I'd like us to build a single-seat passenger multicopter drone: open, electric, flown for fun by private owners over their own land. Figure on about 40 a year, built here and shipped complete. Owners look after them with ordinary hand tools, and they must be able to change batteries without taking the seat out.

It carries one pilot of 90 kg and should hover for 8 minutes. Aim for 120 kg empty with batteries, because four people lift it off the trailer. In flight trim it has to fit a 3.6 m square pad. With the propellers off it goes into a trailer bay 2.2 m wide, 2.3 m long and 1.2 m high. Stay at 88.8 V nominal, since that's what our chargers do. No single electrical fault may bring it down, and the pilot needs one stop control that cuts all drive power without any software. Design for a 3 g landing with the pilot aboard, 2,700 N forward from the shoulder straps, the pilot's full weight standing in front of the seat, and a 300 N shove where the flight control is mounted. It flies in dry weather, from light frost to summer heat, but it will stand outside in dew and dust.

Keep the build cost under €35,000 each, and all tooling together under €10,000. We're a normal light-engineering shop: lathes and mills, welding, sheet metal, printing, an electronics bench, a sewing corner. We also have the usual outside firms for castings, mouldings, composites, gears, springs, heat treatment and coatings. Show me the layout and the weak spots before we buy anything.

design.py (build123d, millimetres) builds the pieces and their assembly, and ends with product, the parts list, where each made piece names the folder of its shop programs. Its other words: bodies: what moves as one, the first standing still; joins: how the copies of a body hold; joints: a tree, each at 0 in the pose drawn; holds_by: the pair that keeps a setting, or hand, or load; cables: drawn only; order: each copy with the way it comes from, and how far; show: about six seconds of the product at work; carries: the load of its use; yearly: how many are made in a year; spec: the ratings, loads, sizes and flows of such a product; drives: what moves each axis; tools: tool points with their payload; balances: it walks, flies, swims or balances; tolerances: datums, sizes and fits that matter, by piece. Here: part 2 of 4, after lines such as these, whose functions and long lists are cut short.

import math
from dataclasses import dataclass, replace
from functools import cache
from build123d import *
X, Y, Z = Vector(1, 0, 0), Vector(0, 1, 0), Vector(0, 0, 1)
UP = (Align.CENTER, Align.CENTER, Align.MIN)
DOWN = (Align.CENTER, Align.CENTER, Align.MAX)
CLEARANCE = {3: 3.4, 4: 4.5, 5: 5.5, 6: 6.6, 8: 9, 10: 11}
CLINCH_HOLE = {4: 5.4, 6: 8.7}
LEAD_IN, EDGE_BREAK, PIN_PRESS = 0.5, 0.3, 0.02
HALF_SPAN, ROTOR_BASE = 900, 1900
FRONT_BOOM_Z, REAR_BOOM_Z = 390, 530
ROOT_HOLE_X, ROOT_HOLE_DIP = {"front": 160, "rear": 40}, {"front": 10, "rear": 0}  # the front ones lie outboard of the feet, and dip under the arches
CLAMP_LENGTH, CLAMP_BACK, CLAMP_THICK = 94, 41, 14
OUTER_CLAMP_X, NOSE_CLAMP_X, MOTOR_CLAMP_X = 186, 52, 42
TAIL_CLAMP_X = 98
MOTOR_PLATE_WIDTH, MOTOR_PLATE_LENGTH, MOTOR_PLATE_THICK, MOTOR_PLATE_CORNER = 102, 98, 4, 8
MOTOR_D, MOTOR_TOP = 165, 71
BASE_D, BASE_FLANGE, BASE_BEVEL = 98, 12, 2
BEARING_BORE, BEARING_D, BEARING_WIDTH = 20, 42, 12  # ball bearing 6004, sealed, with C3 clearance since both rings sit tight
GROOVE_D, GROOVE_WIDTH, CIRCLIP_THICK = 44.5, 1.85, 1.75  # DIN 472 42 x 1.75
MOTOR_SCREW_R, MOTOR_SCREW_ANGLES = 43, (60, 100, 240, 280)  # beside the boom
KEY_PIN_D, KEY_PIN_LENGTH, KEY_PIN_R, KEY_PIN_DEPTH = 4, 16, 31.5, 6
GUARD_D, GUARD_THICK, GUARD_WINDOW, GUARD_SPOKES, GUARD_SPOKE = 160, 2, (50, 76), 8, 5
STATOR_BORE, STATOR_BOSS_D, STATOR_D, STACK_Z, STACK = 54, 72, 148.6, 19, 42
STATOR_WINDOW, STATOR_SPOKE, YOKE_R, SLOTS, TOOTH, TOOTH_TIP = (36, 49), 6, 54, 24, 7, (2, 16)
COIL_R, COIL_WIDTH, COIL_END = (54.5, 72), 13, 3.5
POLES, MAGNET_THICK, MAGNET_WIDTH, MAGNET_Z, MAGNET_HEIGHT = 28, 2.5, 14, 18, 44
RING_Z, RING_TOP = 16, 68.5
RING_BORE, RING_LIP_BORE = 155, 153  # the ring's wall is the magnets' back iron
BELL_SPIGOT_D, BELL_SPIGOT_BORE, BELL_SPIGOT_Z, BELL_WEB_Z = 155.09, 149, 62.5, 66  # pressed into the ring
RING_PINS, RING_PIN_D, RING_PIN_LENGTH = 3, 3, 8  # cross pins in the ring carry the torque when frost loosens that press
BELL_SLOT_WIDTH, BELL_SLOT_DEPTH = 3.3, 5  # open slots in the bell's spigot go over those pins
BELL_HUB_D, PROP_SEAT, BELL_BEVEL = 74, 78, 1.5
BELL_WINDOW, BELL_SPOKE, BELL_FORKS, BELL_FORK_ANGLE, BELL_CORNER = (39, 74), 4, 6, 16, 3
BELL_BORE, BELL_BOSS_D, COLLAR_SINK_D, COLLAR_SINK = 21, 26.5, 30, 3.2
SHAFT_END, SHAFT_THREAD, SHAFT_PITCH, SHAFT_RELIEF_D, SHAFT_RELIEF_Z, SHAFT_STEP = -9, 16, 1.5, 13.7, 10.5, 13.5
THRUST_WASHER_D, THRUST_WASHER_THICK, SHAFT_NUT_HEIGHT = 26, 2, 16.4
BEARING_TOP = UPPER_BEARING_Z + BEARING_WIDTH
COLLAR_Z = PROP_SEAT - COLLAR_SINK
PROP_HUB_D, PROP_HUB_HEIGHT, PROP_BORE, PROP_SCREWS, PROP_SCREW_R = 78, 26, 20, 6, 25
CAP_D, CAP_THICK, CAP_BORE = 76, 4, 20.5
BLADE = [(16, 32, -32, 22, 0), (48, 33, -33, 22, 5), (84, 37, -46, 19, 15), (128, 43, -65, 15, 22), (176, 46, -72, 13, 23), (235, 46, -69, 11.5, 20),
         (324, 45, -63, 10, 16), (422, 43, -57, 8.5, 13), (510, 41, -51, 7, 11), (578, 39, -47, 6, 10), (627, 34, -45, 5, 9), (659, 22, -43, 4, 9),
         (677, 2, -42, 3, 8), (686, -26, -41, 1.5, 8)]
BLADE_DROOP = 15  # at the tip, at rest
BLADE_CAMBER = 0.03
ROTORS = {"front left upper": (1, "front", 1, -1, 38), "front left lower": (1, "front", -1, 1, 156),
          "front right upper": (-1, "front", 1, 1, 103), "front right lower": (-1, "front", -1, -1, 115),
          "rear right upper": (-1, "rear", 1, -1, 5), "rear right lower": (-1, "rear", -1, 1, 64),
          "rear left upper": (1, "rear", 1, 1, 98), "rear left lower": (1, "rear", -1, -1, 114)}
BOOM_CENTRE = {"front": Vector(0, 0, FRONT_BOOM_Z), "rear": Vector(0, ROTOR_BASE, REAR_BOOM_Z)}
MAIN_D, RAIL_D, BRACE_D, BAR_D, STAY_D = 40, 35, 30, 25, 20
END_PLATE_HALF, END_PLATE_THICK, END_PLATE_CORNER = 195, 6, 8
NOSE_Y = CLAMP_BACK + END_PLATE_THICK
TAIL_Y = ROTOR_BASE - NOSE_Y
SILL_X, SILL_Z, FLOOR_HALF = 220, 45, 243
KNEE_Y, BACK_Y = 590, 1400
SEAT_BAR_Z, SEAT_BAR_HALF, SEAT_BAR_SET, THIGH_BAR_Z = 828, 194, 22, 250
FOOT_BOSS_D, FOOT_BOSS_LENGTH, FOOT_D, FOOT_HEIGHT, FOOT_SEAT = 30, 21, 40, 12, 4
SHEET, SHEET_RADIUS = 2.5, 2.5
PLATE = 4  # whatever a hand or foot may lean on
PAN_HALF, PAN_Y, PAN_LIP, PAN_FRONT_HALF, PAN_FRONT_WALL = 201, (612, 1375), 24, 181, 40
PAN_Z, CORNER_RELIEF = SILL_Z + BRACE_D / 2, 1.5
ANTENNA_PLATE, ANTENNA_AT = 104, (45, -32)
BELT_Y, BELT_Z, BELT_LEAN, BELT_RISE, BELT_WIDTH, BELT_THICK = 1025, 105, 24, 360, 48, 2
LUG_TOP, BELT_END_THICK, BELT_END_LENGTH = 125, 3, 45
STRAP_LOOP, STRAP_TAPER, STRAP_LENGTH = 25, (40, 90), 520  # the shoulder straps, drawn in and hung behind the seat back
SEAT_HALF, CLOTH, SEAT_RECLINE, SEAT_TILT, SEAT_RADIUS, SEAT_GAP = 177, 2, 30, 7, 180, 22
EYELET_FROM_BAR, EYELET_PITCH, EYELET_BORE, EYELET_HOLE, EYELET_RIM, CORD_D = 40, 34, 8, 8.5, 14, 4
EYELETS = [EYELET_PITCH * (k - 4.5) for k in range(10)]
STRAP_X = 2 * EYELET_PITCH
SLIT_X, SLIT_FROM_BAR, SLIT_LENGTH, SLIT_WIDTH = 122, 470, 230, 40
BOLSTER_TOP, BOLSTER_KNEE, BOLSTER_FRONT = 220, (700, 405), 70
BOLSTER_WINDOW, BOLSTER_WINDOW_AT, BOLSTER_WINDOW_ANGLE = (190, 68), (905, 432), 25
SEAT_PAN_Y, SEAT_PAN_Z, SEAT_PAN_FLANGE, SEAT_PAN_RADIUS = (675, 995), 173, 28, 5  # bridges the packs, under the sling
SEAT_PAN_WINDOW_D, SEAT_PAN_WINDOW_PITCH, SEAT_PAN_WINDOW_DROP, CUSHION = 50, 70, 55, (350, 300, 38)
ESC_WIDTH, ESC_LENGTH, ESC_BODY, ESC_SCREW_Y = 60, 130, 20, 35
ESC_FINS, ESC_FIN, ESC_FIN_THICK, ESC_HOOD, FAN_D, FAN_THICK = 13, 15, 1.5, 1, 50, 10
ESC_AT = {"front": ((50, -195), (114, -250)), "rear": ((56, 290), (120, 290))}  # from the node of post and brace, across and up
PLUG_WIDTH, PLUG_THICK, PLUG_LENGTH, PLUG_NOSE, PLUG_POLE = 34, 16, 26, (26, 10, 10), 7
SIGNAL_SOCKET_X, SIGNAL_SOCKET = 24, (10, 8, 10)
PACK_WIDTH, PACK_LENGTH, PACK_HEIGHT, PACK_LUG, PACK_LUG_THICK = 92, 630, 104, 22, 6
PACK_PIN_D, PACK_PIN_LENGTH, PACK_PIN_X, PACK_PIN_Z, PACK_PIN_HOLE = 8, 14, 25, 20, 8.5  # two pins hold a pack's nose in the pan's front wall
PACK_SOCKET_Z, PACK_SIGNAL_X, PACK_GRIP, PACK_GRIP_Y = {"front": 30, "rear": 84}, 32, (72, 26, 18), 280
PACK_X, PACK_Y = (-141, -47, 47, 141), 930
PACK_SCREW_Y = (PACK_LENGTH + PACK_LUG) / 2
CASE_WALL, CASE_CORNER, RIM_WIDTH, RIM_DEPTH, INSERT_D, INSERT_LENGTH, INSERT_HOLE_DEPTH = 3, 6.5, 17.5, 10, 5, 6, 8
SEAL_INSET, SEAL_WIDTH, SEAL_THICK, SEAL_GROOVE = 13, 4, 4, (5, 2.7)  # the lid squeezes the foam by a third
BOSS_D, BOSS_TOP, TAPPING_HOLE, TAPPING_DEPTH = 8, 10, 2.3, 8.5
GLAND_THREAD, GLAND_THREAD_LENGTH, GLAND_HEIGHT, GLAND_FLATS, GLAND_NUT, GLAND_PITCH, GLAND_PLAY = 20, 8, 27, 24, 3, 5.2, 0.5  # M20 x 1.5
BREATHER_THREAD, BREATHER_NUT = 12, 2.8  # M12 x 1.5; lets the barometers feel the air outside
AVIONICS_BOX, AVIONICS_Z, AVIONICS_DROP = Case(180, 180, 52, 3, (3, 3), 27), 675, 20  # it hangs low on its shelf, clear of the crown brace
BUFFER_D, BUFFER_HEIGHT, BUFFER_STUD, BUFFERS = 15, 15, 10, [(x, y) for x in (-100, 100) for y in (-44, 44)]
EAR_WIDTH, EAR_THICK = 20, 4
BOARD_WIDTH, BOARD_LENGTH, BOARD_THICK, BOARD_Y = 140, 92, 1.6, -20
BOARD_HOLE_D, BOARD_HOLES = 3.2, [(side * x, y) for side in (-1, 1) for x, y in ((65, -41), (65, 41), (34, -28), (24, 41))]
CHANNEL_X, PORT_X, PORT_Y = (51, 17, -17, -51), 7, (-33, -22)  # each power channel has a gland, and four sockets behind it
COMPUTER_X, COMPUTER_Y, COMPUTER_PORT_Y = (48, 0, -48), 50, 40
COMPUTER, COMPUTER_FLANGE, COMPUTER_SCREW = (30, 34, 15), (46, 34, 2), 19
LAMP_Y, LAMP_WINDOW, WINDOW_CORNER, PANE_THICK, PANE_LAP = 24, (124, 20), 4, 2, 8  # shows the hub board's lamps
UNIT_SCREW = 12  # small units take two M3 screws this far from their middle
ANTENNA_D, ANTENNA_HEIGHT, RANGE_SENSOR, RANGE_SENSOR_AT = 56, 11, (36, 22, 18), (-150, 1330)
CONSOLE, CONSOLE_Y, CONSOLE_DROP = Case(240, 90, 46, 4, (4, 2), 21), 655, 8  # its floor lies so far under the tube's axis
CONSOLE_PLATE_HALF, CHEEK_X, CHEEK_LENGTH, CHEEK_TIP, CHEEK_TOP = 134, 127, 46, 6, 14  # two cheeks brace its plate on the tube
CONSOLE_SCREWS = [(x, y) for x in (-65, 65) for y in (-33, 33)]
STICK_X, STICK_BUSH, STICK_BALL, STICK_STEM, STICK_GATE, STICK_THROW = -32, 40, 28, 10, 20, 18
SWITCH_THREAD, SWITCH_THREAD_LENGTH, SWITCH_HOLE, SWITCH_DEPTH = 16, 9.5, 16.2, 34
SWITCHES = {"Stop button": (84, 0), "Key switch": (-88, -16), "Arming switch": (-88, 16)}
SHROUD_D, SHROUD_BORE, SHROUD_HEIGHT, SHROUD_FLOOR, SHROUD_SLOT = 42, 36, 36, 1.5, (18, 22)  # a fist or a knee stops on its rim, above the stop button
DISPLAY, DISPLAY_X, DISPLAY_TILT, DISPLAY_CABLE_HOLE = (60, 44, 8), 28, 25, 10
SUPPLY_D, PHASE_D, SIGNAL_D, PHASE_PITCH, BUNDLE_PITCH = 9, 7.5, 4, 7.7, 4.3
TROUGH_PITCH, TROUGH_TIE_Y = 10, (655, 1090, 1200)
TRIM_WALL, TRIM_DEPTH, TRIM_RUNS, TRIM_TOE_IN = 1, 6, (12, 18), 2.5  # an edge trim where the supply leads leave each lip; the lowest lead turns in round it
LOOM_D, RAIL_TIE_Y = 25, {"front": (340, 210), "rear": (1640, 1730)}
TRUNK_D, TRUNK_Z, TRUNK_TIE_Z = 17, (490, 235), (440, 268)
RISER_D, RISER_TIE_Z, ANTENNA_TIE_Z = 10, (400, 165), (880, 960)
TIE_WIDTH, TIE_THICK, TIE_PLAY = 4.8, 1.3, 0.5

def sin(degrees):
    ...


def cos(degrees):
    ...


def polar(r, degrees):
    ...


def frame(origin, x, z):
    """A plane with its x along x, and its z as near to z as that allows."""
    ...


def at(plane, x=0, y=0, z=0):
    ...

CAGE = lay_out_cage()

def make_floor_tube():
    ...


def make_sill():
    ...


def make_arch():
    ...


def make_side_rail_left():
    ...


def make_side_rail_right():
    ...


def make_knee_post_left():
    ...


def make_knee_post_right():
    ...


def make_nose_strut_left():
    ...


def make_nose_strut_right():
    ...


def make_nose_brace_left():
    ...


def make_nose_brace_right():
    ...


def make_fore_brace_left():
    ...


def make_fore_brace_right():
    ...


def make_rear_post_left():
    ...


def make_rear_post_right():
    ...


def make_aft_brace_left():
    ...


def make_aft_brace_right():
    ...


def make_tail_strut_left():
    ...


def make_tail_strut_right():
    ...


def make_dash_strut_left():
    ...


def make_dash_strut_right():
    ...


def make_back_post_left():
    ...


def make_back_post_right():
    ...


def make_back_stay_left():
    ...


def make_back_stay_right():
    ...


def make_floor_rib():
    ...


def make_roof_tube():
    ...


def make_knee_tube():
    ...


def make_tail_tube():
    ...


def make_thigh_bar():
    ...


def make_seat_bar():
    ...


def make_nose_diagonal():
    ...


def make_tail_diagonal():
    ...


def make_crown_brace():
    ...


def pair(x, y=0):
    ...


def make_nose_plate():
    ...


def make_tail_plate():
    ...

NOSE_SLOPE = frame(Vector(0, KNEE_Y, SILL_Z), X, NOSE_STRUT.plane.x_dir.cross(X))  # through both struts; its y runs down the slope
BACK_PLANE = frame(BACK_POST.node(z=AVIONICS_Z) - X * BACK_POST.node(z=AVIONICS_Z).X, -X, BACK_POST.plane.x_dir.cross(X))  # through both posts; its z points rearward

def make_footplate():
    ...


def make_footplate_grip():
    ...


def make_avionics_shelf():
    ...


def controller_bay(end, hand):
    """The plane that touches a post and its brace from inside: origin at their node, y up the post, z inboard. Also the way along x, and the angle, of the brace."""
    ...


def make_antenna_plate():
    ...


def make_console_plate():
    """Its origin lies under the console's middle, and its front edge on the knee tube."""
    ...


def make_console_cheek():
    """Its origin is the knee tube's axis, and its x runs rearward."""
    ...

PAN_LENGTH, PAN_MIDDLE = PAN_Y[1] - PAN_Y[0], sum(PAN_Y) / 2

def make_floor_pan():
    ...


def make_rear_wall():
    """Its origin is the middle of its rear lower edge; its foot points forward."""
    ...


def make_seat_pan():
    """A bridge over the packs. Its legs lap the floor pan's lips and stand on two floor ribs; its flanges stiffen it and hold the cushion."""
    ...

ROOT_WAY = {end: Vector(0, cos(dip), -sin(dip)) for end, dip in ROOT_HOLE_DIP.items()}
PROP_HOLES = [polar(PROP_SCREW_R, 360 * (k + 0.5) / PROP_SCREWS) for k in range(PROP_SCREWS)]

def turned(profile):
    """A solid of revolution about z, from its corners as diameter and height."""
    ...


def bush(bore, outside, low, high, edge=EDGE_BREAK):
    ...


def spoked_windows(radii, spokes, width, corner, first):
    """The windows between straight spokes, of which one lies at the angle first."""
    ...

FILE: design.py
@cache
def bell_windows():
    """The windows between the bell's six forked spokes."""
    inner, outer = BELL_WINDOW
    with BuildSketch() as windows:
        Circle(outer)
        Circle(inner, mode=Mode.SUBTRACT)
        with PolarLocations(inner - BELL_SPOKE, BELL_FORKS):
            for lean in (-BELL_FORK_ANGLE, BELL_FORK_ANGLE):
                with Locations(Rot(Z=lean)):
                    Rectangle(outer - inner + 3 * BELL_SPOKE, BELL_SPOKE, align=(Align.MIN, Align.CENTER), mode=Mode.SUBTRACT)
        fillet(windows.vertices(), BELL_CORNER)
    return windows.sketch


def make_motor_bell():
    c = 2 * LEAD_IN
    with BuildPart() as bell:
        add(turned([(BELL_BORE + c, BEARING_TOP), (BELL_BOSS_D, BEARING_TOP), (BELL_BOSS_D, BELL_WEB_Z), (BELL_SPIGOT_BORE, BELL_WEB_Z), (BELL_SPIGOT_BORE, BELL_SPIGOT_Z),
                    (BELL_SPIGOT_D - c, BELL_SPIGOT_Z), (BELL_SPIGOT_D, BELL_SPIGOT_Z + LEAD_IN), (BELL_SPIGOT_D, RING_TOP), (MOTOR_D, RING_TOP), (MOTOR_D, MOTOR_TOP - BELL_BEVEL),
                    (MOTOR_D - 2 * BELL_BEVEL, MOTOR_TOP), (BELL_HUB_D, MOTOR_TOP), (BELL_HUB_D, PROP_SEAT - LEAD_IN), (BELL_HUB_D - c, PROP_SEAT), (COLLAR_SINK_D, PROP_SEAT),
                    (COLLAR_SINK_D, COLLAR_Z), (BELL_BORE + c, COLLAR_Z), (BELL_BORE, COLLAR_Z - LEAD_IN), (BELL_BORE, BEARING_TOP + LEAD_IN)]))
        with BuildSketch(Plane.XY.offset(BELL_WEB_Z)):
            add(bell_windows())
            with Locations(*PROP_HOLES):
                Circle(3)  # M6
        extrude(amount=PROP_SEAT - BELL_WEB_Z, mode=Mode.SUBTRACT)
        with Locations((0, 0, BELL_SPIGOT_Z)):
            with PolarLocations(MOTOR_D / 2, RING_PINS):
                Box(3 * RING_PIN_LENGTH, BELL_SLOT_WIDTH, BELL_SLOT_DEPTH, align=UP, mode=Mode.SUBTRACT)
    return bell.part


def make_propeller_cap():
    with BuildPart() as cap:
        with BuildSketch():
            Circle(CAP_D / 2)
            Circle(CAP_BORE / 2, mode=Mode.SUBTRACT)
            with Locations(*PROP_HOLES):
                Circle(CLEARANCE[6] / 2, mode=Mode.SUBTRACT)
        extrude(amount=CAP_THICK)
    return cap.part


def make_stator_core():
    seat = BASE_FLANGE + GUARD_THICK
    with BuildPart() as core:
        with BuildSketch(Plane.XY.offset(STACK_Z)):
            Circle(YOKE_R)
            with PolarLocations(STATOR_D / 2, SLOTS):
                Rectangle(STATOR_D / 2 - YOKE_R + 1, TOOTH, align=(Align.MAX, Align.CENTER))
                Rectangle(*TOOTH_TIP, align=(Align.MAX, Align.CENTER))
            Circle(STATOR_D / 2 - 0.01, mode=Mode.INTERSECT)
            add(spoked_windows(STATOR_WINDOW, 6, STATOR_SPOKE, 2, MOTOR_SCREW_ANGLES[1]), mode=Mode.SUBTRACT)
        extrude(amount=STACK)
        with Locations((0, 0, seat)):
            Cylinder(STATOR_BOSS_D / 2 - 1, STACK_Z - seat, align=UP)
            Cylinder(STATOR_BORE / 2, STACK_Z + STACK - seat, align=UP, mode=Mode.SUBTRACT)
        with Locations((KEY_PIN_R, 0, seat)):
            Cylinder(KEY_PIN_D / 2 + 0.02, KEY_PIN_LENGTH - KEY_PIN_DEPTH, align=UP, mode=Mode.SUBTRACT)
    return core.part


def make_stator_winding():
    middle = STACK_Z + STACK / 2
    with BuildPart() as coil:
        with BuildSketch(Plane.YZ.offset(COIL_R[0])):
            with Locations((0, middle)):
                RectangleRounded(COIL_WIDTH, STACK + 2 * COIL_END, 3)
                Rectangle(TOOTH, STACK, mode=Mode.SUBTRACT)
        extrude(amount=COIL_R[1] - COIL_R[0])
    with BuildPart() as winding:
        with PolarLocations(0, SLOTS):
            add(coil.part)
        with Locations((0, 0, STACK_Z - 2)):  # the ring of links between the coils
            Cylinder(COIL_R[0] + 1.5, 1.5, align=DOWN)
            Cylinder(COIL_R[0] - 2, 1.5, align=DOWN, mode=Mode.SUBTRACT)
    return winding.part


def make_magnet_ring():
    outer = RING_BORE / 2 - 0.03
    with BuildPart() as ring:
        with BuildSketch(Plane.XY.offset(MAGNET_Z)):
            Circle(outer)
            Circle(outer - MAGNET_THICK, mode=Mode.SUBTRACT)
            with PolarLocations(outer - MAGNET_THICK, POLES):
                Rectangle(2 * MAGNET_THICK - 2, 2 * math.pi * (outer - MAGNET_THICK) / POLES - MAGNET_WIDTH, mode=Mode.SUBTRACT)
        extrude(amount=MAGNET_HEIGHT)
        chamfer(ring.edges().filter_by(GeomType.CIRCLE).sort_by(SortBy.LENGTH)[-2:], LEAD_IN)
    return ring.part


def make_bearing_inner():
    return bush(BEARING_BORE, 27, 0, BEARING_WIDTH)


def make_bearing_outer():
    return bush(27.6, BEARING_D, 0, BEARING_WIDTH)


def make_circlip():
    with BuildPart() as ring:
        with BuildSketch():
            Circle(GROOVE_D / 2)
            with Locations((0, -0.8)):
                Circle(GROOVE_D / 2 - 3.3, mode=Mode.SUBTRACT)
            with Locations(*pair(6, -18.4)):
                Circle(2.8)
                Circle(1.25, mode=Mode.SUBTRACT)
            Rectangle(7.1, GROOVE_D, align=DOWN[1:], mode=Mode.SUBTRACT)
        extrude(amount=CIRCLIP_THICK)
    return ring.part


def make_thrust_washer():
    return bush(SHAFT_THREAD + 0.2, THRUST_WASHER_D, 0, THRUST_WASHER_THICK, 0.2)


def aerofoil(leading, trailing, thick, pitch):
    """A blade's section, leading edge toward +x and raised by the pitch angle."""
    chord = (leading - trailing) / cos(pitch)
    stations = [(1 - cos(180 * k / 8)) / 2 for k in range(9)]
    half = lambda u: 5 * thick * (0.2969 * math.sqrt(u) - 0.126 * u - 0.3516 * u ** 2 + 0.2843 * u ** 3 - 0.1036 * u ** 4) + 0.3 * u
    camber = lambda u: BLADE_CAMBER * chord * min(pitch / 10, 1) * (4 * u * (1 - u) - 0.7)

    def spot(u, side):
        along, up = leading / cos(pitch) - u * chord, camber(u) + side * half(u)
        return along * cos(pitch) - up * sin(pitch), along * sin(pitch) + up * cos(pitch)

    points = [*(spot(u, 1) for u in stations[::-1]), *(spot(u, -1) for u in stations[1:])]
    with BuildSketch() as section:
        with BuildLine():
            Spline(*points)
            Line(points[-1], points[0])
        make_face()
    return section.sketch


@cache
def make_propeller_anticlockwise():
    with BuildPart() as blade:
        for radius, *section in BLADE:
            with BuildSketch(Plane((radius, 0, -BLADE_DROOP * (radius / BLADE[-1][0]) ** 2), x_dir=Y, z_dir=X)):
                add(aerofoil(*section))
        loft()
    with BuildPart() as propeller:
        Cylinder(PROP_HUB_D / 2, PROP_HUB_HEIGHT)
        with PolarLocations(0, 2):
            add(blade.part)
        Cylinder(PROP_BORE / 2, PROP_HUB_HEIGHT, mode=Mode.SUBTRACT)
        with Locations(*PROP_HOLES):
            Cylinder(CLEARANCE[6] / 2, PROP_HUB_HEIGHT, mode=Mode.SUBTRACT)
    return propeller.part


def make_propeller_clockwise():
    with BuildPart() as propeller:
        add(mirror(make_propeller_anticlockwise(), about=Plane.XZ, mode=Mode.PRIVATE))
    return propeller.part


# ---------------------------------------------------------------- Seat and belt; the outlines of sling and bolsters lie in y and z

SEAT_BAR = Vector(CAGE["Seat bar-1"].plane.origin.Y, SEAT_BAR_Z)
THIGH_BAR = Vector(CAGE["Thigh bar-1"].plane.origin.Y, THIGH_BAR_Z)
DOWN_BACK, ALONG_PAN = Vector(-sin(SEAT_RECLINE), -cos(SEAT_RECLINE)), Vector(cos(SEAT_TILT), -sin(SEAT_TILT))
SEAT_BEND = 90 - SEAT_RECLINE + SEAT_TILT
SEAT_HIP = SEAT_BAR + DOWN_BACK * ((THIGH_BAR - SEAT_BAR).cross(ALONG_PAN).Z / DOWN_BACK.cross(ALONG_PAN).Z)  # where back and pan would meet
BACK_FACE = frame(Vector(0, SEAT_BAR.X, SEAT_BAR.Y), X, Vector(0, -cos(SEAT_RECLINE), sin(SEAT_RECLINE)))  # its -y runs down the back
PAN_FACE = frame(Vector(0, THIGH_BAR.X, THIGH_BAR.Y), -X, Vector(0, sin(SEAT_TILT), cos(SEAT_TILT)))  # its -y runs rearward
LACINGS = [Plane(at(face, x), x_dir=face.x_dir, z_dir=face.z_dir) for face in (BACK_FACE, PAN_FACE) for x in EYELETS]


def make_seat_sling():
    with BuildPart() as sling:
        with BuildSketch(Plane.YZ):
            with BuildLine():
                FilletPolyline(SEAT_BAR + DOWN_BACK * SEAT_GAP, SEAT_HIP, THIGH_BAR + ALONG_PAN * SEAT_GAP, radius=SEAT_RADIUS)
            trace(line_width=CLOTH)
        extrude(amount=SEAT_HALF, both=True)
        with BuildSketch(BACK_FACE):
            with Locations(*pair(SLIT_X, -SLIT_FROM_BAR)):
                SlotOverall(SLIT_LENGTH, SLIT_WIDTH, rotation=90)
        extrude(amount=CLOTH, both=True, mode=Mode.SUBTRACT)
        with Locations(*LACINGS):
            with Locations((0, -EYELET_FROM_BAR)):
                Cylinder(EYELET_HOLE / 2, 2 * CLOTH, mode=Mode.SUBTRACT)
    return sling.part


def make_seat_bolster():
    with BuildPart() as bolster:
        with BuildSketch():
            with BuildLine():
                top, front = SEAT_BAR + DOWN_BACK * BOLSTER_TOP, THIGH_BAR + ALONG_PAN * BOLSTER_FRONT
                FilletPolyline(top, SEAT_HIP, front, radius=SEAT_RADIUS)
                FilletPolyline(front, BOLSTER_KNEE, top, radius=BOLSTER_FRONT)
            make_face()
            with Locations(BOLSTER_WINDOW_AT):
                SlotOverall(*BOLSTER_WINDOW, rotation=BOLSTER_WINDOW_ANGLE, mode=Mode.SUBTRACT)
        extrude(amount=CLOTH, dir=Z)
    return bolster.part


def make_seat_cushion():
    with BuildPart() as cushion:
        with BuildSketch():
            RectangleRounded(*CUSHION[:2], END_PLATE_CORNER)
        extrude(amount=CUSHION[2])
    return cushion.part


def make_eyelet():
    rim = CLOTH / 2 + 1
    return turned([(EYELET_BORE, -rim), (EYELET_RIM - 2, -rim), (EYELET_RIM, -CLOTH / 2), (EYELET_HOLE, -CLOTH / 2), (EYELET_HOLE, CLOTH / 2), (EYELET_RIM, CLOTH / 2), (EYELET_RIM - 2, rim), (EYELET_BORE, rim)])


def make_seat_lace():
    """One turn of cord round the bar, whose axis is z, and through an eyelet on -x."""
    big, small = (BAR_D + CORD_D) / 2, 5
    apart = EYELET_FROM_BAR - 1.4 - small
    lean = math.degrees(math.acos((big - small) / apart))
    on_bar, on_eye = Vector(*polar(big, 180 - lean)), Vector(-apart, 0) + Vector(*polar(small, 180 - lean))
    flip = lambda p: Vector(p.X, -p.Y)
    with BuildPart() as lace:
        with BuildLine() as turn:
            ThreePointArc(flip(on_bar), (big, 0), on_bar)
            Line(on_bar, on_eye)
            ThreePointArc(on_eye, (-apart - small, 0), flip(on_eye))
            Line(flip(on_eye), flip(on_bar))
        path = turn.wire()
        with BuildSketch(Plane(path @ 0, z_dir=path % 0)):
            Circle(CORD_D / 2)
        sweep(path=path)
    return lace.part


BELT_X = SILL_X + PLATE / 2 + BELT_END_THICK / 2
BELT_PLANE = Plane((0, BELT_Y, BELT_Z), x_dir=X, z_dir=(0, -cos(BELT_LEAN), -sin(BELT_LEAN)))  # its y runs up the belt


def make_belt_webbing():
    with BuildPart() as belt:
        with BuildSketch():
            with BuildLine():
                FilletPolyline((-BELT_X, BELT_END_LENGTH), (-BELT_X, BELT_RISE), (BELT_X, BELT_RISE), (BELT_X, BELT_END_LENGTH), radius=40)
            trace(line_width=BELT_THICK)
        extrude(amount=BELT_WIDTH / 2, both=True)
    return belt.part


def make_belt_end():
    with BuildPart() as end:
        with BuildSketch(Plane.YZ):
            Circle(14)
            Polygon((0, -14), (BELT_END_LENGTH - 14, -BELT_WIDTH / 2), (BELT_END_LENGTH, -BELT_WIDTH / 2), (BELT_END_LENGTH, BELT_WIDTH / 2), (BELT_END_LENGTH - 14, BELT_WIDTH / 2), (0, 14), align=None)
            Circle(CLEARANCE[10] / 2, mode=Mode.SUBTRACT)
        extrude(amount=BELT_END_THICK / 2, both=True)
    return end.part


def make_belt_buckle():  # its tongue, lever and the two halves of the webbing are drawn shut, as one piece each
    with BuildPart() as buckle:
        with Locations((0, 3)):
            Box(70, 14, BELT_WIDTH + 10)
        fillet(buckle.edges().filter_by(Axis.Y), 6)
        with Locations((0, BELT_THICK / 2)):
            Box(70, 14, BELT_WIDTH, align=(Align.CENTER, Align.MAX, Align.CENTER), mode=Mode.SUBTRACT)
        with Locations(*[(x, 6, BELT_WIDTH / 2 + 5) for x, _ in pair(16)]):  # for the shoulder straps' tongues
            Box(29, BELT_END_THICK + 0.4, 28, align=DOWN, mode=Mode.SUBTRACT)
    return buckle.part


def make_shoulder_strap():  # webbing and tongue are drawn as one piece
    """Its end is wrapped round the seat bar, whose axis is x, between two turns of the lace, and tied back on itself."""
    narrow, wide = STRAP_TAPER
    edge = [(STRAP_LOOP / 2, 0), (STRAP_LOOP / 2, -narrow), (BELT_WIDTH / 2, -wide), (BELT_WIDTH / 2, -STRAP_LENGTH)]
    with BuildPart() as strap:
        with BuildSketch(Plane.YZ):
            Circle(BAR_D / 2 + BELT_THICK)
            Circle(BAR_D / 2, mode=Mode.SUBTRACT)
        extrude(amount=STRAP_LOOP / 2, both=True)
        with BuildSketch(Plane.XZ.offset(-BAR_D / 2 - BELT_THICK / 2)):
            Polygon(*edge, *[(-x, z) for x, z in edge[::-1]], align=None)
        extrude(amount=-BELT_THICK)
        with Locations(Plane((0, BAR_D / 2 + BELT_THICK, -STRAP_LENGTH - BELT_END_LENGTH), x_dir=Y, z_dir=X)):
            add(make_belt_end())
    return strap.part


# ---------------------------------------------------------------- Sealed cases

def case_outline(case, inset=0, corner=CASE_CORNER):
    with BuildSketch() as outline:
        RectangleRounded(case.width - 2 * inset, case.length - 2 * inset, corner)
    return outline.sketch


def seal_band(case, width):
    with BuildSketch() as band:
        add(case_outline(case, SEAL_INSET - width / 2, CASE_CORNER + width / 2))
        add(case_outline(case, SEAL_INSET + width / 2, CASE_CORNER - width / 2), mode=Mode.SUBTRACT)
    return band.sketch


def lid_screws(case):
    """Evenly spaced round the rim, outside the seal."""
    across, along = [[(size - 2 * CASE_CORNER) * (k / (count - 1) - 0.5) for k in range(count)] for size, count in zip((case.width, case.length), case.screws)]
    return [(x, y) for x in across for y in along if x in (across[0], across[-1]) or y in (along[0], along[-1])]


def tub(case, glands):
    """glands: their planes on the outside of the walls."""
    with BuildPart() as part:
        extrude(case_outline(case), amount=case.height)
        with BuildSketch(Plane.XY.offset(CASE_WALL)):
            add(case_outline(case, CASE_WALL, CASE_CORNER - CASE_WALL))
        extrude(amount=case.height - RIM_DEPTH - CASE_WALL, mode=Mode.SUBTRACT)
        with BuildSketch(Plane.XY.offset(case.height)):
            add(case_outline(case, RIM_WIDTH, CASE_CORNER + SEAL_INSET - RIM_WIDTH))
        extrude(amount=-RIM_DEPTH, mode=Mode.SUBTRACT)
        with BuildSketch(Plane.XY.offset(case.height)):
            add(seal_band(case, SEAL_GROOVE[0]))
        extrude(amount=-SEAL_GROOVE[1], mode=Mode.SUBTRACT)
        with Locations(*[(x, y, case.height) for x, y in lid_screws(case)]):
            Cylinder(INSERT_D / 2, INSERT_HOLE_DEPTH, align=DOWN, mode=Mode.SUBTRACT)
        with Locations(*glands):
            Cylinder((GLAND_THREAD + GLAND_PLAY) / 2, CASE_WALL, align=DOWN, mode=Mode.SUBTRACT)
    return part.part


def lid(case, holes=(), windows=()):
    """holes: place and diameter; windows: place and size."""
    with BuildPart() as part:
        with BuildSketch():
            add(case_outline(case))
            for point, d in [*[(screw, CLEARANCE[4]) for screw in lid_screws(case)], *holes]:
                with Locations(point):
                    Circle(d / 2, mode=Mode.SUBTRACT)
            for point, size in windows:
                with Locations(point):
                    RectangleRounded(*size, WINDOW_CORNER, mode=Mode.SUBTRACT)
        extrude(amount=case.lid)
    return part.part


def seal(case):
    with BuildPart() as part:
        extrude(seal_band(case, SEAL_WIDTH), amount=SEAL_THICK)
    return part.part


AVIONICS_GLANDS = [Plane((x, -AVIONICS_BOX.length / 2, AVIONICS_BOX.gland_z), x_dir=X, z_dir=-Y) for x in CHANNEL_X]
CONSOLE_GLANDS = [Plane((side * CONSOLE.width / 2, 0, CONSOLE.gland_z), x_dir=Y * side, z_dir=X * side) for side in (1, -1)]
AVIONICS_WAYS = [point for y in (-GLAND_PITCH / 2, GLAND_PITCH / 2) for point in pair(GLAND_PITCH / 2, y)]  # the holes in a gland's insert
CONSOLE_WAYS = [polar(GLAND_PITCH / math.sqrt(3), angle) for angle in (90, 210, 330)]
BREATHER = Plane((AVIONICS_BOX.width / 2, AVIONICS_DROP, AVIONICS_BOX.gland_z), x_dir=Y, z_dir=X)
EARS = [(x, y + AVIONICS_DROP) for x, y in BUFFERS]
BOARD_BOSSES = [(x, y + BOARD_Y) for x, y in BOARD_HOLES]
COMPUTER_BOSSES = [(x + dx, y) for x in COMPUTER_X for dx, y in pair(COMPUTER_SCREW, COMPUTER_Y)]
# The cables of each channel's gland, in the order of its holes; the controller is the channel's rear one
PORT_NAMES = [(f"pack {n}", f"stop {n}", f"controller {n}", other) for n, other in enumerate(("stick B", "range sensor", "stick A", "antenna"), 1)]
PORTS = {name: (x + dx, y) for x, names in zip(CHANNEL_X, PORT_NAMES) for name, (dx, y) in zip(names, [point for y in PORT_Y for point in pair(PORT_X, y)])}


def make_avionics_tray():
    with BuildPart() as tray:
        add(tub(AVIONICS_BOX, AVIONICS_GLANDS))
        with Locations(BREATHER):
            Cylinder((BREATHER_THREAD + GLAND_PLAY) / 2, CASE_WALL, align=DOWN, mode=Mode.SUBTRACT)
        with BuildSketch():
            with Locations(*{(0, y) for _, y in EARS}):
                SlotCenterToCenter(2 * EARS[-1][0], EAR_WIDTH)
            with Locations(*EARS):
                Circle(CLEARANCE[4] / 2, mode=Mode.SUBTRACT)
        extrude(amount=EAR_THICK)
        with Locations(*BOARD_BOSSES, *COMPUTER_BOSSES):
            Cylinder(BOSS_D / 2, BOSS_TOP, align=UP)
        with Locations(*[(x, y, BOSS_TOP) for x, y in BOARD_BOSSES + COMPUTER_BOSSES]):
            Cylinder(TAPPING_HOLE / 2, TAPPING_DEPTH, align=DOWN, mode=Mode.SUBTRACT)
    return tray.part


def make_avionics_cover():
    return lid(AVIONICS_BOX, windows=[((0, BOARD_Y + LAMP_Y), LAMP_WINDOW)])


def make_avionics_seal():
    return seal(AVIONICS_BOX)

def make_lamp_pane():
    with BuildPart() as pane:
        with BuildSketch():
            RectangleRounded(LAMP_WINDOW[0] + 2 * PANE_LAP, LAMP_WINDOW[1] + 2 * PANE_LAP, WINDOW_CORNER + PANE_LAP)
        extrude(amount=PANE_THICK)
    return pane.part


def make_console_tray():
    with BuildPart() as tray:
        add(tub(CONSOLE, CONSOLE_GLANDS))
        with Locations(*CONSOLE_SCREWS):
            Cylinder(INSERT_D + 1, BOSS_TOP, align=UP)
            Cylinder(INSERT_D / 2, INSERT_HOLE_DEPTH, align=UP, mode=Mode.SUBTRACT)
    return tray.part


DISPLAY_SCREWS = [(DISPLAY_X + x, y) for x, y in pair(UNIT_SCREW)]


def make_console_cover():
    return lid(CONSOLE, [((STICK_X, 0), STICK_BUSH + 0.4), *[(point, SWITCH_HOLE) for point in SWITCHES.values()], ((DISPLAY_X, 0), DISPLAY_CABLE_HOLE),
                         *[(point, CLEARANCE[3]) for point in DISPLAY_SCREWS]])


def make_console_seal():
    return seal(CONSOLE)


def make_hub_board():
    with BuildPart() as board:
        with BuildSketch():
            Rectangle(BOARD_WIDTH, BOARD_LENGTH)
            with Locations(*BOARD_HOLES):
                Circle(BOARD_HOLE_D / 2, mode=Mode.SUBTRACT)
        extrude(amount=BOARD_THICK)
    return board.part


# ---------------------------------------------------------------- Bought electrical units

PACK_SOCKETS = {end: Plane((0, PACK_LENGTH / 2, z), x_dir=X, z_dir=Y) for end, z in PACK_SOCKET_Z.items()}
PACK_SIGNAL_SOCKETS = [Plane((x, PACK_LENGTH / 2, z), x_dir=X, z_dir=Y) for x, z in pair(PACK_SIGNAL_X, PACK_SOCKET_Z["rear"])]
ESC_SUPPLY_SOCKET = Plane((0, -ESC_LENGTH / 2, ESC_BODY / 2), x_dir=X, z_dir=-Y)
ESC_SIGNAL_SOCKET = Plane((SIGNAL_SOCKET_X, -ESC_LENGTH / 2, ESC_BODY / 2), x_dir=X, z_dir=-Y)
ESC_PHASE_SOCKET = Plane((0, ESC_LENGTH / 2, ESC_BODY / 2), x_dir=X, z_dir=Y)


@cache
def plug_nose(grip=0):
    """The keyed end of a plug, and the socket that takes it; the plug's contacts make it a little thicker."""
    with BuildPart() as nose:
        Box(PLUG_NOSE[0], PLUG_NOSE[1] + grip, PLUG_NOSE[2], align=DOWN)
        chamfer(nose.edges().filter_by(Axis.Z).group_by(Axis.X)[0], 3)
    return nose.part


def make_plug():
    with BuildPart() as plug:
        Box(PLUG_WIDTH, PLUG_THICK, PLUG_LENGTH, align=UP)
        fillet(plug.edges().filter_by(Axis.Z), 4)
        add(plug_nose(grip=0.06))
    return plug.part


def make_speed_controller():
    """Its fan blows down between the fins, and a hood leads the air to both ends: 0.4 K/W."""
    hood = ESC_BODY + ESC_FIN
    with BuildPart() as case:
        Box(ESC_WIDTH, ESC_LENGTH, ESC_BODY, align=UP)
        fillet(case.edges().filter_by(Axis.Z), 3)
        with Locations((0, 0, ESC_BODY)):
            with GridLocations((ESC_WIDTH - ESC_FIN_THICK) / (ESC_FINS - 1), 0, ESC_FINS, 1):
                Box(ESC_FIN_THICK, ESC_LENGTH - 8, ESC_FIN, align=UP)
        with Locations((0, 0, hood)):
            Box(ESC_WIDTH, ESC_LENGTH - 8, ESC_HOOD, align=UP)
            Box(FAN_D, FAN_D, ESC_HOOD + FAN_THICK, align=UP)
        with BuildSketch(Plane.XY.offset(hood)):
            add(spoked_windows((FAN_D / 4, FAN_D / 2 - 2), 7, 3, 1, 0))
        extrude(amount=ESC_HOOD + FAN_THICK, mode=Mode.SUBTRACT)
        with Locations(ESC_SIGNAL_SOCKET):
            Box(*SIGNAL_SOCKET, align=UP)
        with Locations(ESC_SUPPLY_SOCKET, ESC_PHASE_SOCKET):
            add(plug_nose(), mode=Mode.SUBTRACT)
        with Locations((0, -ESC_SCREW_Y), (0, ESC_SCREW_Y)):
            Cylinder(2.5, 11, align=UP, mode=Mode.SUBTRACT)  # M5
    return case.part


def make_battery_pack():
    """Everything that a hand must reach is on its rear face."""
    between = sum(PACK_SOCKET_Z.values()) / 2
    with BuildPart() as pack:
        Box(PACK_WIDTH, PACK_LENGTH, PACK_HEIGHT, align=UP)
        fillet(pack.edges().filter_by(Axis.Y), 5)
        chamfer(pack.edges().group_by(Axis.Y)[0], SHEET_RADIUS)  # leads it in, and clears the pan's bend
        with BuildSketch():
            with Locations((0, PACK_LENGTH / 2)):
                RectangleRounded(PACK_WIDTH / 2, 2 * PACK_LUG, 8)
            with Locations((0, PACK_SCREW_Y)):
                Circle(CLEARANCE[6] / 2, mode=Mode.SUBTRACT)
        extrude(amount=PACK_LUG_THICK)
        with Locations(*[Plane((x, -PACK_LENGTH / 2, z), z_dir=-Y) for x, z in pair(PACK_PIN_X, PACK_PIN_Z)]):
            add(turned([(0, 0), (PACK_PIN_D, 0), (PACK_PIN_D, PACK_PIN_LENGTH / 2), (PACK_PIN_D / 2, PACK_PIN_LENGTH), (0, PACK_PIN_LENGTH)]))
        with BuildSketch(Plane.XY.offset(PACK_HEIGHT)):
            with Locations((0, -PACK_GRIP_Y), (0, PACK_GRIP_Y)):
                RectangleRounded(*PACK_GRIP[:2], 8)
        extrude(amount=-PACK_GRIP[2], mode=Mode.SUBTRACT)
        with Locations(*PACK_SOCKETS.values()):
            add(plug_nose(), mode=Mode.SUBTRACT)
        with Locations(*PACK_SIGNAL_SOCKETS):
            Box(*SIGNAL_SOCKET, align=UP)
        with Locations(Plane((-PACK_SIGNAL_X, PACK_LENGTH / 2, between), z_dir=Y)):
            Cylinder(10, 6, align=UP)  # the capped charging socket
        with Locations(Plane((PACK_SIGNAL_X, PACK_LENGTH / 2, between), z_dir=Y)):
            Cylinder(6, 2, align=UP)  # switches the 12 V outlet, and with it the avionics
    return pack.part


def make_flight_computer():
    with BuildPart() as unit:
        Box(*COMPUTER, align=UP)
        with BuildSketch():
            RectangleRounded(*COMPUTER_FLANGE[:2], 3)
            with Locations(*pair(COMPUTER_SCREW)):
                Circle(BOARD_HOLE_D / 2, mode=Mode.SUBTRACT)
        extrude(amount=COMPUTER_FLANGE[2])
    return unit.part


def make_range_sensor():
    with BuildPart() as unit:
        Box(*RANGE_SENSOR, align=UP)
        fillet(unit.edges().filter_by(Axis.Z), 3)
        with Locations(*[(x, y, RANGE_SENSOR[2]) for x, y in pair(8)]):
            Cylinder(6, 1, align=DOWN, mode=Mode.SUBTRACT)  # the two lenses
        with Locations(*pair(UNIT_SCREW)):
            Cylinder(1.5, 7, align=UP, mode=Mode.SUBTRACT)  # M3
    return unit.part


def make_display():
    """Its face leans toward the pilot."""
    width, depth, low = DISPLAY
    with BuildPart() as unit:
        with BuildSketch(Plane.YZ):
            Polygon(*pair(depth / 2), (depth / 2, low), (-depth / 2, low + depth * math.tan(math.radians(DISPLAY_TILT))), align=None)
        extrude(amount=width / 2, both=True)
        fillet(unit.edges().filter_by(Axis.Z), 3)
        with Locations(*pair(UNIT_SCREW)):
            Cylinder(1.5, 7, align=UP, mode=Mode.SUBTRACT)  # M3
    return unit.part


def make_antenna():
    with BuildPart() as antenna:
        Cylinder(ANTENNA_D / 2, ANTENNA_HEIGHT, align=UP)
        fillet(antenna.edges().group_by(Axis.Z)[-1], 6)
        with Locations(*pair(UNIT_SCREW)):
            Cylinder(1.5, 7, align=UP, mode=Mode.SUBTRACT)  # M3
    return antenna.part


def panel_switch(head):
    """A 16 mm panel switch below z = 0, with the corners of its head above."""
    return turned([(0, -SWITCH_DEPTH), (14, -SWITCH_DEPTH), (14, -SWITCH_THREAD_LENGTH), (SWITCH_THREAD, -SWITCH_THREAD_LENGTH), (SWITCH_THREAD, 0), *head])


def make_stop_button():
    return panel_switch([(20, 0), (20, 5), (12, 5), (12, 13), (30, 13), (30, 22), (22, 27), (0, 27)])


def make_key_switch():
    with BuildPart() as switch:
        add(panel_switch([(20, 0), (20, 3), (17, 5), (0, 5)]))
        with BuildSketch(Plane.YZ):
            with Locations((0, 19)):
                RectangleRounded(18, 16, 5)
            Rectangle(7, 12, align=UP[1:])
        extrude(amount=1, both=True)
    return switch.part


def make_arming_switch():
    return panel_switch([(18, 0), (18, 2), (12, 2), (12, 3), (0, 3)])


def make_switch_guard():
    """A cup round the stop button, with two slots through which fingers twist it free."""
    with BuildPart() as cup:
        add(turned([(SWITCH_HOLE, 0), (SHROUD_D, 0), (SHROUD_D, SHROUD_HEIGHT), (SHROUD_BORE, SHROUD_HEIGHT), (SHROUD_BORE, SHROUD_FLOOR), (SWITCH_HOLE, SHROUD_FLOOR)]))
        with BuildSketch(Plane.XZ):
            with Locations((0, SHROUD_HEIGHT)):
                SlotOverall(2 * SHROUD_SLOT[1], SHROUD_SLOT[0], rotation=90)
        extrude(amount=SHROUD_D, both=True, mode=Mode.SUBTRACT)
    return cup.part


def make_stick_base():
    gate = 2 * (STICK_GATE * sin(STICK_THROW) + STICK_STEM / 2) / cos(STICK_THROW)
    with BuildPart() as base:
        add(turned([(0, -38), (36, -38), (36, -14), (STICK_BUSH, -14), (STICK_BUSH, 0), (52, 0), (52, 4), (34, STICK_GATE), (gate, STICK_GATE), (gate, 0), (0, 0)]))
        Sphere(STICK_BALL / 2 + 0.05, mode=Mode.SUBTRACT)
    return base.part


def make_stick_grip():
    with BuildPart() as grip:
        Sphere(STICK_BALL / 2)
        add(turned([(0, 0), (STICK_STEM, 0), (STICK_STEM, 34), (34, 36), (34, 40), (26, 46), (32, 75), (28, 100), (34, 112), (30, 124), (0, 126)]))
        with Locations(Plane((0, 11, 114), z_dir=X)):
            Cylinder(9, 8)  # the thumb wheel that sets the height
    return grip.part


# ---------------------------------------------------------------- Standard parts

def socket_screw(d, length, head, height, key, button=False):
    rim = [(head, 0.15 * height), (0.8 * head, 0.65 * height), (0.45 * head, height)] if button else [(head, 0.9 * height), (0.9 * head, height)]
    with BuildPart() as screw:
        add(turned([(0, -length), (0.8 * d, -length), (d, 0.1 * d - length), (d, 0), (head, 0), *rim, (0, height)]))
        with BuildSketch(Plane.XY.offset(height)):
            RegularPolygon(key / 2, 6, major_radius=False)
        extrude(amount=-0.55 * height, mode=Mode.SUBTRACT)
    return screw.part


def nut(d, flats, height, collar=0):
    with BuildPart() as part:
        with BuildSketch():
            RegularPolygon(flats / 2, 6, major_radius=False)
        extrude(amount=height)
        if collar:
            with Locations((0, 0, height)):
                Cone(0.47 * flats, 0.4 * flats, collar, align=UP)
        Cylinder(d / 2, height + collar, align=UP, mode=Mode.SUBTRACT)
    return part.part


def make_belt_bolt():
    with BuildPart() as bolt:
        with BuildSketch():
            RegularPolygon(8, 6, major_radius=False)
        extrude(amount=6.4)
        Cylinder(5, 20, align=DOWN)
    return bolt.part


def clinch_nut(d, body, height):
    return turned([(d, -0.9), (CLINCH_HOLE[d], -0.9), (CLINCH_HOLE[d], 0), (body, 0), (body, height), (d, height)])


def pin(d, length):
    return turned([(0, 0), (0.8 * d, 0), (d, 0.1 * d), (d, length - 0.1 * d), (0.8 * d, length), (0, length)])


def make_insert():
    return turned([(4, -INSERT_LENGTH), (INSERT_D, -INSERT_LENGTH), (INSERT_D, 0), (4, 0)])


def make_tapping_screw():
    return turned([(0, -9.5), (0.6, -9.5), (2.9, -7.2), (2.9, 0), (5.5, 0), (5.5, 1.4), (3.6, 2.4), (0, 2.4)])


def make_buffer():
    top = BUFFER_HEIGHT + BUFFER_STUD
    return turned([(0, -BUFFER_STUD), (4, -BUFFER_STUD), (4, 0), (BUFFER_D, 0), (BUFFER_D, BUFFER_HEIGHT), (4, BUFFER_HEIGHT), (4, top), (0, top)])


def make_rubber_foot():
    return turned([(6.4, 0), (6.4, -FOOT_SEAT), (13, -FOOT_SEAT), (13, -FOOT_HEIGHT), (FOOT_D - 8, -FOOT_HEIGHT), (FOOT_D - 3, 3 - FOOT_HEIGHT), (FOOT_D, 0)])


def tube_plug(d, wall):
    """Its three ribs are 0.5 larger than the tube's bore."""
    bore = d - 2 * wall
    ribs = [corner for z in (-3, -7, -11) for corner in ((bore - 1, z), (bore + 0.5, z), (bore + 0.5, z - 1.5), (bore - 1, z - 3))]
    return turned([(0, 4), (d - 4, 4), (d, 2), (d, 0), (bore - 1, 0), *ribs, (bore - 2, -16), (bore - 5, -16), (bore - 5, 1), (0, 1)])


def flat_grommet(hole, bore, panel):
    rim = hole + 5
    return turned([(bore, -2), (rim, -2), (rim, 0), (hole, 0), (hole, panel), (rim, panel), (rim, panel + 2), (bore, panel + 2)])


def gland(ways):
    """Its insert is slit, so that the cables go in with their plugs on; insert and dome nut are drawn tight, as one piece with the body"""
    with BuildPart() as part:
        add(turned([(0, -GLAND_THREAD_LENGTH), (GLAND_THREAD, -GLAND_THREAD_LENGTH), (GLAND_THREAD, 8), (GLAND_FLATS, 8), (GLAND_FLATS, GLAND_HEIGHT - 6), (16, GLAND_HEIGHT), (0, GLAND_HEIGHT)]))
        add(nut(GLAND_THREAD, GLAND_FLATS, 5))
        with Locations(*ways):
            Cylinder(SIGNAL_D / 2, 2 * GLAND_HEIGHT, mode=Mode.SUBTRACT)
    return part.part


def make_breather():
    with BuildPart() as part:
        add(turned([(5, -GLAND_THREAD_LENGTH), (BREATHER_THREAD, -GLAND_THREAD_LENGTH), (BREATHER_THREAD, 3), (15, 3), (15, 7), (0, 7), (0, 3), (5, 3)]))
        add(nut(BREATHER_THREAD, 16, 3))
    return part.part


def tube_grommet(hole, bore, inside, outside):
    """A grommet as it sits in the wall of a tube along x, on its +z side."""
    with BuildPart() as wall:
        Cylinder(outside / 2, 2 * hole, rotation=(0, 90, 0))
        Cylinder(inside / 2, 2 * hole, rotation=(0, 90, 0), mode=Mode.SUBTRACT)
        Cylinder(hole / 2, 2 * outside, mode=Mode.SUBTRACT)
    with BuildPart() as grommet:
        Cylinder(outside / 2 + 1.5, 2 * hole, rotation=(0, 90, 0))
        Cylinder(inside / 2 - 1.5, 2 * hole, rotation=(0, 90, 0), mode=Mode.SUBTRACT)
        Cylinder(hole / 2 + 2, outside, align=UP, mode=Mode.INTERSECT)
        Cylinder(bore / 2, outside, align=UP, mode=Mode.SUBTRACT)
        add(wall.part, mode=Mode.SUBTRACT)
    return grommet.part


def cable_tie(tube_d, bundle_d, apart):
    """A tie round a tube along z and a bundle that lies beside it on x."""
    lean = math.degrees(math.acos((tube_d - bundle_d) / 2 / apart))
    with BuildPart() as tie:
        with BuildSketch():
            for grown, mode in ((TIE_THICK, Mode.ADD), (0, Mode.SUBTRACT)):
                big, small = tube_d / 2 + grown, bundle_d / 2 + grown
                a, b = Vector(*polar(big, lean)), Vector(apart, 0) + Vector(*polar(small, lean))
                with BuildLine():
                    ThreePointArc((a.X, -a.Y), (-big, 0), a)
                    Line(a, b)
                    ThreePointArc(b, (apart + small, 0), (b.X, -b.Y))
                    Line((b.X, -b.Y), (a.X, -a.Y))
                make_face(mode=mode)
            with Locations((apart + bundle_d / 2 + TIE_THICK / 2, 0)):
                Rectangle(5, 7, align=(Align.MIN, Align.CENTER))
        extrude(amount=TIE_WIDTH / 2, both=True)
    return tie.part


def make_pan_tie():
    """A tie through a slot in the pan's lip, round the lip and the four supply leads and five signal leads that lie above one another there."""
    width, height = SUPPLY_D + SHEET, 4 * (TROUGH_PITCH + BUNDLE_PITCH) + (SUPPLY_D + SIGNAL_D) / 2
    with BuildPart() as tie:
        with BuildSketch(Plane.XZ):
            with Locations((0, height / 2)):
                RectangleRounded(width + 2 * TIE_THICK, height + 2 * TIE_THICK, TIE_THICK)
                Rectangle(width, height, mode=Mode.SUBTRACT)
            with Locations((0, height + TIE_THICK / 2)):
                Rectangle(7, 5, align=UP[1:])
        extrude(amount=TIE_WIDTH / 2, both=True)
    return tie.part


def make_edge_trim():
    """A rubber U section as it sits on a lip of the pan: up its front end, round the corner and along its top. Its origin is that corner."""
    along, down = TRIM_RUNS
    with BuildPart() as trim:
        with BuildSketch(Plane.YZ):
            with Locations((-TRIM_WALL, TRIM_WALL)):
                Rectangle(along + TRIM_WALL, down + TRIM_WALL, align=(Align.MIN, Align.MAX))
            with Locations((TRIM_DEPTH, -TRIM_DEPTH)):
                Rectangle(along, down, align=(Align.MIN, Align.MAX), mode=Mode.SUBTRACT)
        extrude(amount=SHEET / 2 + TRIM_WALL, both=True)
        Box(SHEET, along, down, align=(Align.CENTER, Align.MIN, Align.MAX), mode=Mode.SUBTRACT)
    return trim.part


# ---------------------------------------------------------------- Where each copy sits

FLIP = Rot(180, 0, 0)


def on(plane, x=0, y=0, z=0):
    return plane.location * Pos(x, y, z)


def facing(point, z, x=None):
    return Plane(point, x_dir=x, z_dir=z).location


def hand_of(side):
    return "left" if side > 0 else "right"


def tubes(piece):
    return [tube.plane.location for name, tube in CAGE.items() if name.rpartition("-")[0] == piece]


BOOMS = {"front": Plane(BOOM_CENTRE["front"], x_dir=X, z_dir=Z), "rear": Plane(BOOM_CENTRE["rear"], x_dir=-X, z_dir=Z)}  # y faces the cage
ROOTS = [(BOOMS[end], side * x) for end, inner in (("front", NOSE_CLAMP_X), ("rear", TAIL_CLAMP_X)) for x in (OUTER_CLAMP_X, inner) for side in (1, -1)]
PODS = [(side, end, BOOM_CENTRE[end] + X * side * HALF_SPAN) for side, end, above, *_ in ROTORS.values() if above > 0]
POD_CLAMPS = [centre + X * side * x for side, _, centre in PODS for x in (-MOTOR_CLAMP_X, MOTOR_CLAMP_X)]
POD_HALF = CLAMP_BACK + MOTOR_PLATE_THICK
MOTORS = [Plane(BOOM_CENTRE[end] + X * side * HALF_SPAN + Z * above * POD_HALF, x_dir=X, z_dir=Z * above) for side, end, above, *_ in ROTORS.values()]
SPINNERS = [Plane(motor.origin, x_dir=(*polar(1, rotor[4]), 0), z_dir=motor.z_dir) for motor, rotor in zip(MOTORS, ROTORS.values())]
HANDS = {spin: [k for k, rotor in enumerate(ROTORS.values()) if rotor[3] == spin] for spin in (1, -1)}
PROP_TOP = PROP_SEAT + PROP_HUB_HEIGHT
CORNERS = [Plane((side * SILL_X, y, FOOT_HEIGHT), x_dir=X * way, z_dir=Z) for y, way in ((KNEE_Y, 1), (BACK_Y, -1)) for side in (1, -1)]

BAYS = [(end, *controller_bay(end, hand_of(side))[:2]) for side, end, _ in PODS]
CONTROLLERS = [Plane(at(bay, way * x, y), x_dir=-bay.x_dir, z_dir=-bay.z_dir) for end, bay, way in BAYS for x, y in ESC_AT[end]]  # outboard of their plates, between the tubes
ROOT_MOUTHS = [Plane(BOOM_CENTRE[end] + X * side * ROOT_HOLE_X[end], x_dir=X, z_dir=at(BOOMS[end], *ROOT_WAY[end]) - BOOM_CENTRE[end]) for side, end, _ in PODS]
PAN = Plane((0, PAN_MIDDLE, PAN_Z), x_dir=X, z_dir=Z)
REAR_WALL = Plane((0, PAN_Y[1], PAN_Z + SHEET), x_dir=X, z_dir=Z)
SEAT_PAN = Plane((0, sum(SEAT_PAN_Y) / 2, SEAT_PAN_Z), x_dir=X, z_dir=Z)
PACKS = [Plane((x, PACK_Y, PAN_Z + SHEET), x_dir=X, z_dir=Z) for x in PACK_X]
SHELF = BACK_PLANE.offset(BRACE_D / 2)
AVIONICS = SHELF.shift_origin(at(SHELF, y=-AVIONICS_DROP)).offset(PLATE + BUFFER_HEIGHT)
KNEE_Z = CAGE["Knee tube-1"].plane.origin.Z
PANEL = Plane((0, CONSOLE_Y, KNEE_Z - CONSOLE_DROP), x_dir=X, z_dir=Z)
PANEL_TOP = CONSOLE.height + CONSOLE.lid
CASES = [(AVIONICS, AVIONICS_BOX), (PANEL, CONSOLE)]
CROWN = Plane(CAGE["Roof tube-3"].node(x=ANTENNA_AT[0]) + Vector(0, ANTENNA_AT[1], BRACE_D / 2), x_dir=X, z_dir=Z)
ANTENNA = CROWN.shift_origin(at(CROWN, y=-UNIT_SCREW)).offset(PLATE)
RANGE_FINDER = Plane((*RANGE_SENSOR_AT, PAN_Z), x_dir=X, z_dir=-Z)
ANCHORS = [Vector(side * SILL_X, BELT_Y, BELT_Z) for side in (1, -1)]
STRAPS = [Vector(side * STRAP_X, SEAT_BAR.X, SEAT_BAR_Z) for side in (1, -1)]
STICK = at(PANEL, STICK_X, 0, PANEL_TOP)


def controller_plates(which):
    return [on(bay) if way > 0 else on(bay, z=SHEET) * Rot(0, 180, 0) for end, bay, way in BAYS if end == which]


def socket(unit, mouth):
    """A unit's socket in the product's frame."""
    return Plane(unit.location * mouth.location)


def beside(name, point, offset):
    """The place of a tie round this tube and what runs at that offset from it."""
    return frame(point, offset - CAGE[name].heading(point) * offset.dot(CAGE[name].heading(point)), CAGE[name].heading(point))


def ties(piece, side, offset, **places):
    """The places of the ties on this side's tube, at these y or z."""
    (axis, values), name = *places.items(), f"{piece} {hand_of(side)}-1"
    return [beside(name, CAGE[name].node(**{axis: value}), offset) for value in values]


GLANDS = [*[socket(AVIONICS, place) for place in AVIONICS_GLANDS], *[socket(PANEL, place) for place in CONSOLE_GLANDS]]
RAIL_TIES = [ties("Side rail", side, -Z if end == "front" else Vector(-side, 0, -1), y=RAIL_TIE_Y[end]) for side, end, _ in PODS]
TRUNK_TIES = {side: ties("Rear post", side, Vector(-side, -1, 0), z=TRUNK_TIE_Z) for side in (1, -1)}
RISER_TIES = {side: ties("Knee post", side, Vector(-side, 2, 0), z=RISER_TIE_Z) for side in (1, -1)}
ANTENNA_TIES = ties("Back post", 1, -X, z=ANTENNA_TIE_Z)
LOOM_APART, TRUNK_APART, RISER_APART, ANTENNA_APART = [(tube + bundle) / 2 + TIE_PLAY for tube, bundle in ((RAIL_D, LOOM_D), (RAIL_D, TRUNK_D), (BRACE_D, RISER_D), (BRACE_D, SIGNAL_D))]

if __name__ == "__main__":
    def copies(piece, places):
        return [place * piece for place in places]

    def in_motors(piece, *heights, frames=MOTORS):
        return copies(piece, [on(motor, z=z) for motor in frames for z in heights])

    def in_rotors(piece, *heights):
        return in_motors(piece, *heights, frames=SPINNERS)

    def propellers(piece, spin):
        return copies(piece, [facing(at(SPINNERS[k], z=PROP_SEAT + PROP_HUB_HEIGHT / 2), Z, SPINNERS[k].x_dir) for k in HANDS[spin]])

    clamp_bolt, clamp_nut = socket_screw(8, 100, 13, 8, 6), nut(8, 13, 6.8, 2.4)
    screw_m6x16, screw_m4x10, screw_m3x8 = socket_screw(6, 16, 10, 6, 5), socket_screw(4, 10, 7.6, 2.2, 2.5, button=True), socket_screw(3, 8, 5.7, 1.65, 2, button=True)
    tapping_screw, insert = make_tapping_screw(), make_insert()
    under = lambda plane, points, z=0: [on(plane, x, y, z) * FLIP for x, y in points]
    over = lambda plane, points, z=0: [on(plane, x, y, z) for x, y in points]

    assembly = Compound(children=[
        *copies(make_floor_tube(), tubes("Floor tube")),  # Floor tube
        *copies(make_sill(), tubes("Sill")),  # Sill
        *copies(make_arch(), tubes("Arch")),  # Arch
        *copies(make_side_rail_left(), tubes("Side rail left")),  # Side rail left
        *copies(make_side_rail_right(), tubes("Side rail right")),  # Side rail right
        *copies(make_knee_post_left(), tubes("Knee post left")),  # Knee post left
        *copies(make_knee_post_right(), tubes("Knee post right")),  # Knee post right
        *copies(make_nose_strut_left(), tubes("Nose strut left")),  # Nose strut left
        *copies(make_nose_strut_right(), tubes("Nose strut right")),  # Nose strut right
        *copies(make_nose_brace_left(), tubes("Nose brace left")),  # Nose brace left
        *copies(make_nose_brace_right(), tubes("Nose brace right")),  # Nose brace right
        *copies(make_fore_brace_left(), tubes("Fore brace left")),  # Fore brace left
        *copies(make_fore_brace_right(), tubes("Fore brace right")),  # Fore brace right
        *copies(make_rear_post_left(), tubes("Rear post left")),  # Rear post left
        *copies(make_rear_post_right(), tubes("Rear post right")),  # Rear post right
        *copies(make_aft_brace_left(), tubes("Aft brace left")),  # Aft brace left
        *copies(make_aft_brace_right(), tubes("Aft brace right")),  # Aft brace right
        *copies(make_tail_strut_left(), tubes("Tail strut left")),  # Tail strut left
        *copies(make_tail_strut_right(), tubes("Tail strut right")),  # Tail strut right
        *copies(make_dash_strut_left(), tubes("Dash strut left")),  # Dash strut left
        *copies(make_dash_strut_right(), tubes("Dash strut right")),  # Dash strut right
        *copies(make_back_post_left(), tubes("Back post left")),  # Back post left
        *copies(make_back_post_right(), tubes("Back post right")),  # Back post right
        *copies(make_back_stay_left(), tubes("Back stay left")),  # Back stay left
        *copies(make_back_stay_right(), tubes("Back stay right")),  # Back stay right
        *copies(make_floor_rib(), tubes("Floor rib")),  # Floor rib
        *copies(make_roof_tube(), tubes("Roof tube")),  # Roof tube
        *copies(make_knee_tube(), tubes("Knee tube")),  # Knee tube
        *copies(make_tail_tube(), tubes("Tail tube")),  # Tail tube
        *copies(make_thigh_bar(), tubes("Thigh bar")),  # Thigh bar
        *copies(make_seat_bar(), tubes("Seat bar")),  # Seat bar
        *copies(make_nose_diagonal(), tubes("Nose diagonal")),  # Nose diagonal
        *copies(make_tail_diagonal(), tubes("Tail diagonal")),  # Tail diagonal
        *copies(make_crown_brace(), tubes("Crown brace")),  # Crown brace
        facing((0, NOSE_Y, FRONT_BOOM_Z), -Y, X) * make_nose_plate(),  # Nose plate-1
        facing((0, TAIL_Y, REAR_BOOM_Z), Y, -X) * make_tail_plate(),  # Tail plate-1
        on(NOSE_SLOPE, z=-PLATE / 2) * make_footplate(),  # Footplate-1
        on(NOSE_SLOPE, z=PLATE / 2) * make_footplate_grip(),  # Footplate grip-1
        on(PAN) * make_floor_pan(),  # Floor pan-1
        on(SEAT_PAN) * make_seat_pan(),  # Seat pan-1
        on(REAR_WALL) * make_rear_wall(),  # Rear wall-1
        on(SHELF) * make_avionics_shelf(),  # Avionics shelf-1
        on(CROWN) * make_antenna_plate(),  # Antenna plate-1
        on(PANEL, z=-PLATE) * make_console_plate(),  # Console plate-1
        *copies(make_console_cheek(), [facing((side * CHEEK_X - PLATE / 2, KNEE_Y, KNEE_Z), X, Y) for side in (1, -1)]),  # Console cheek
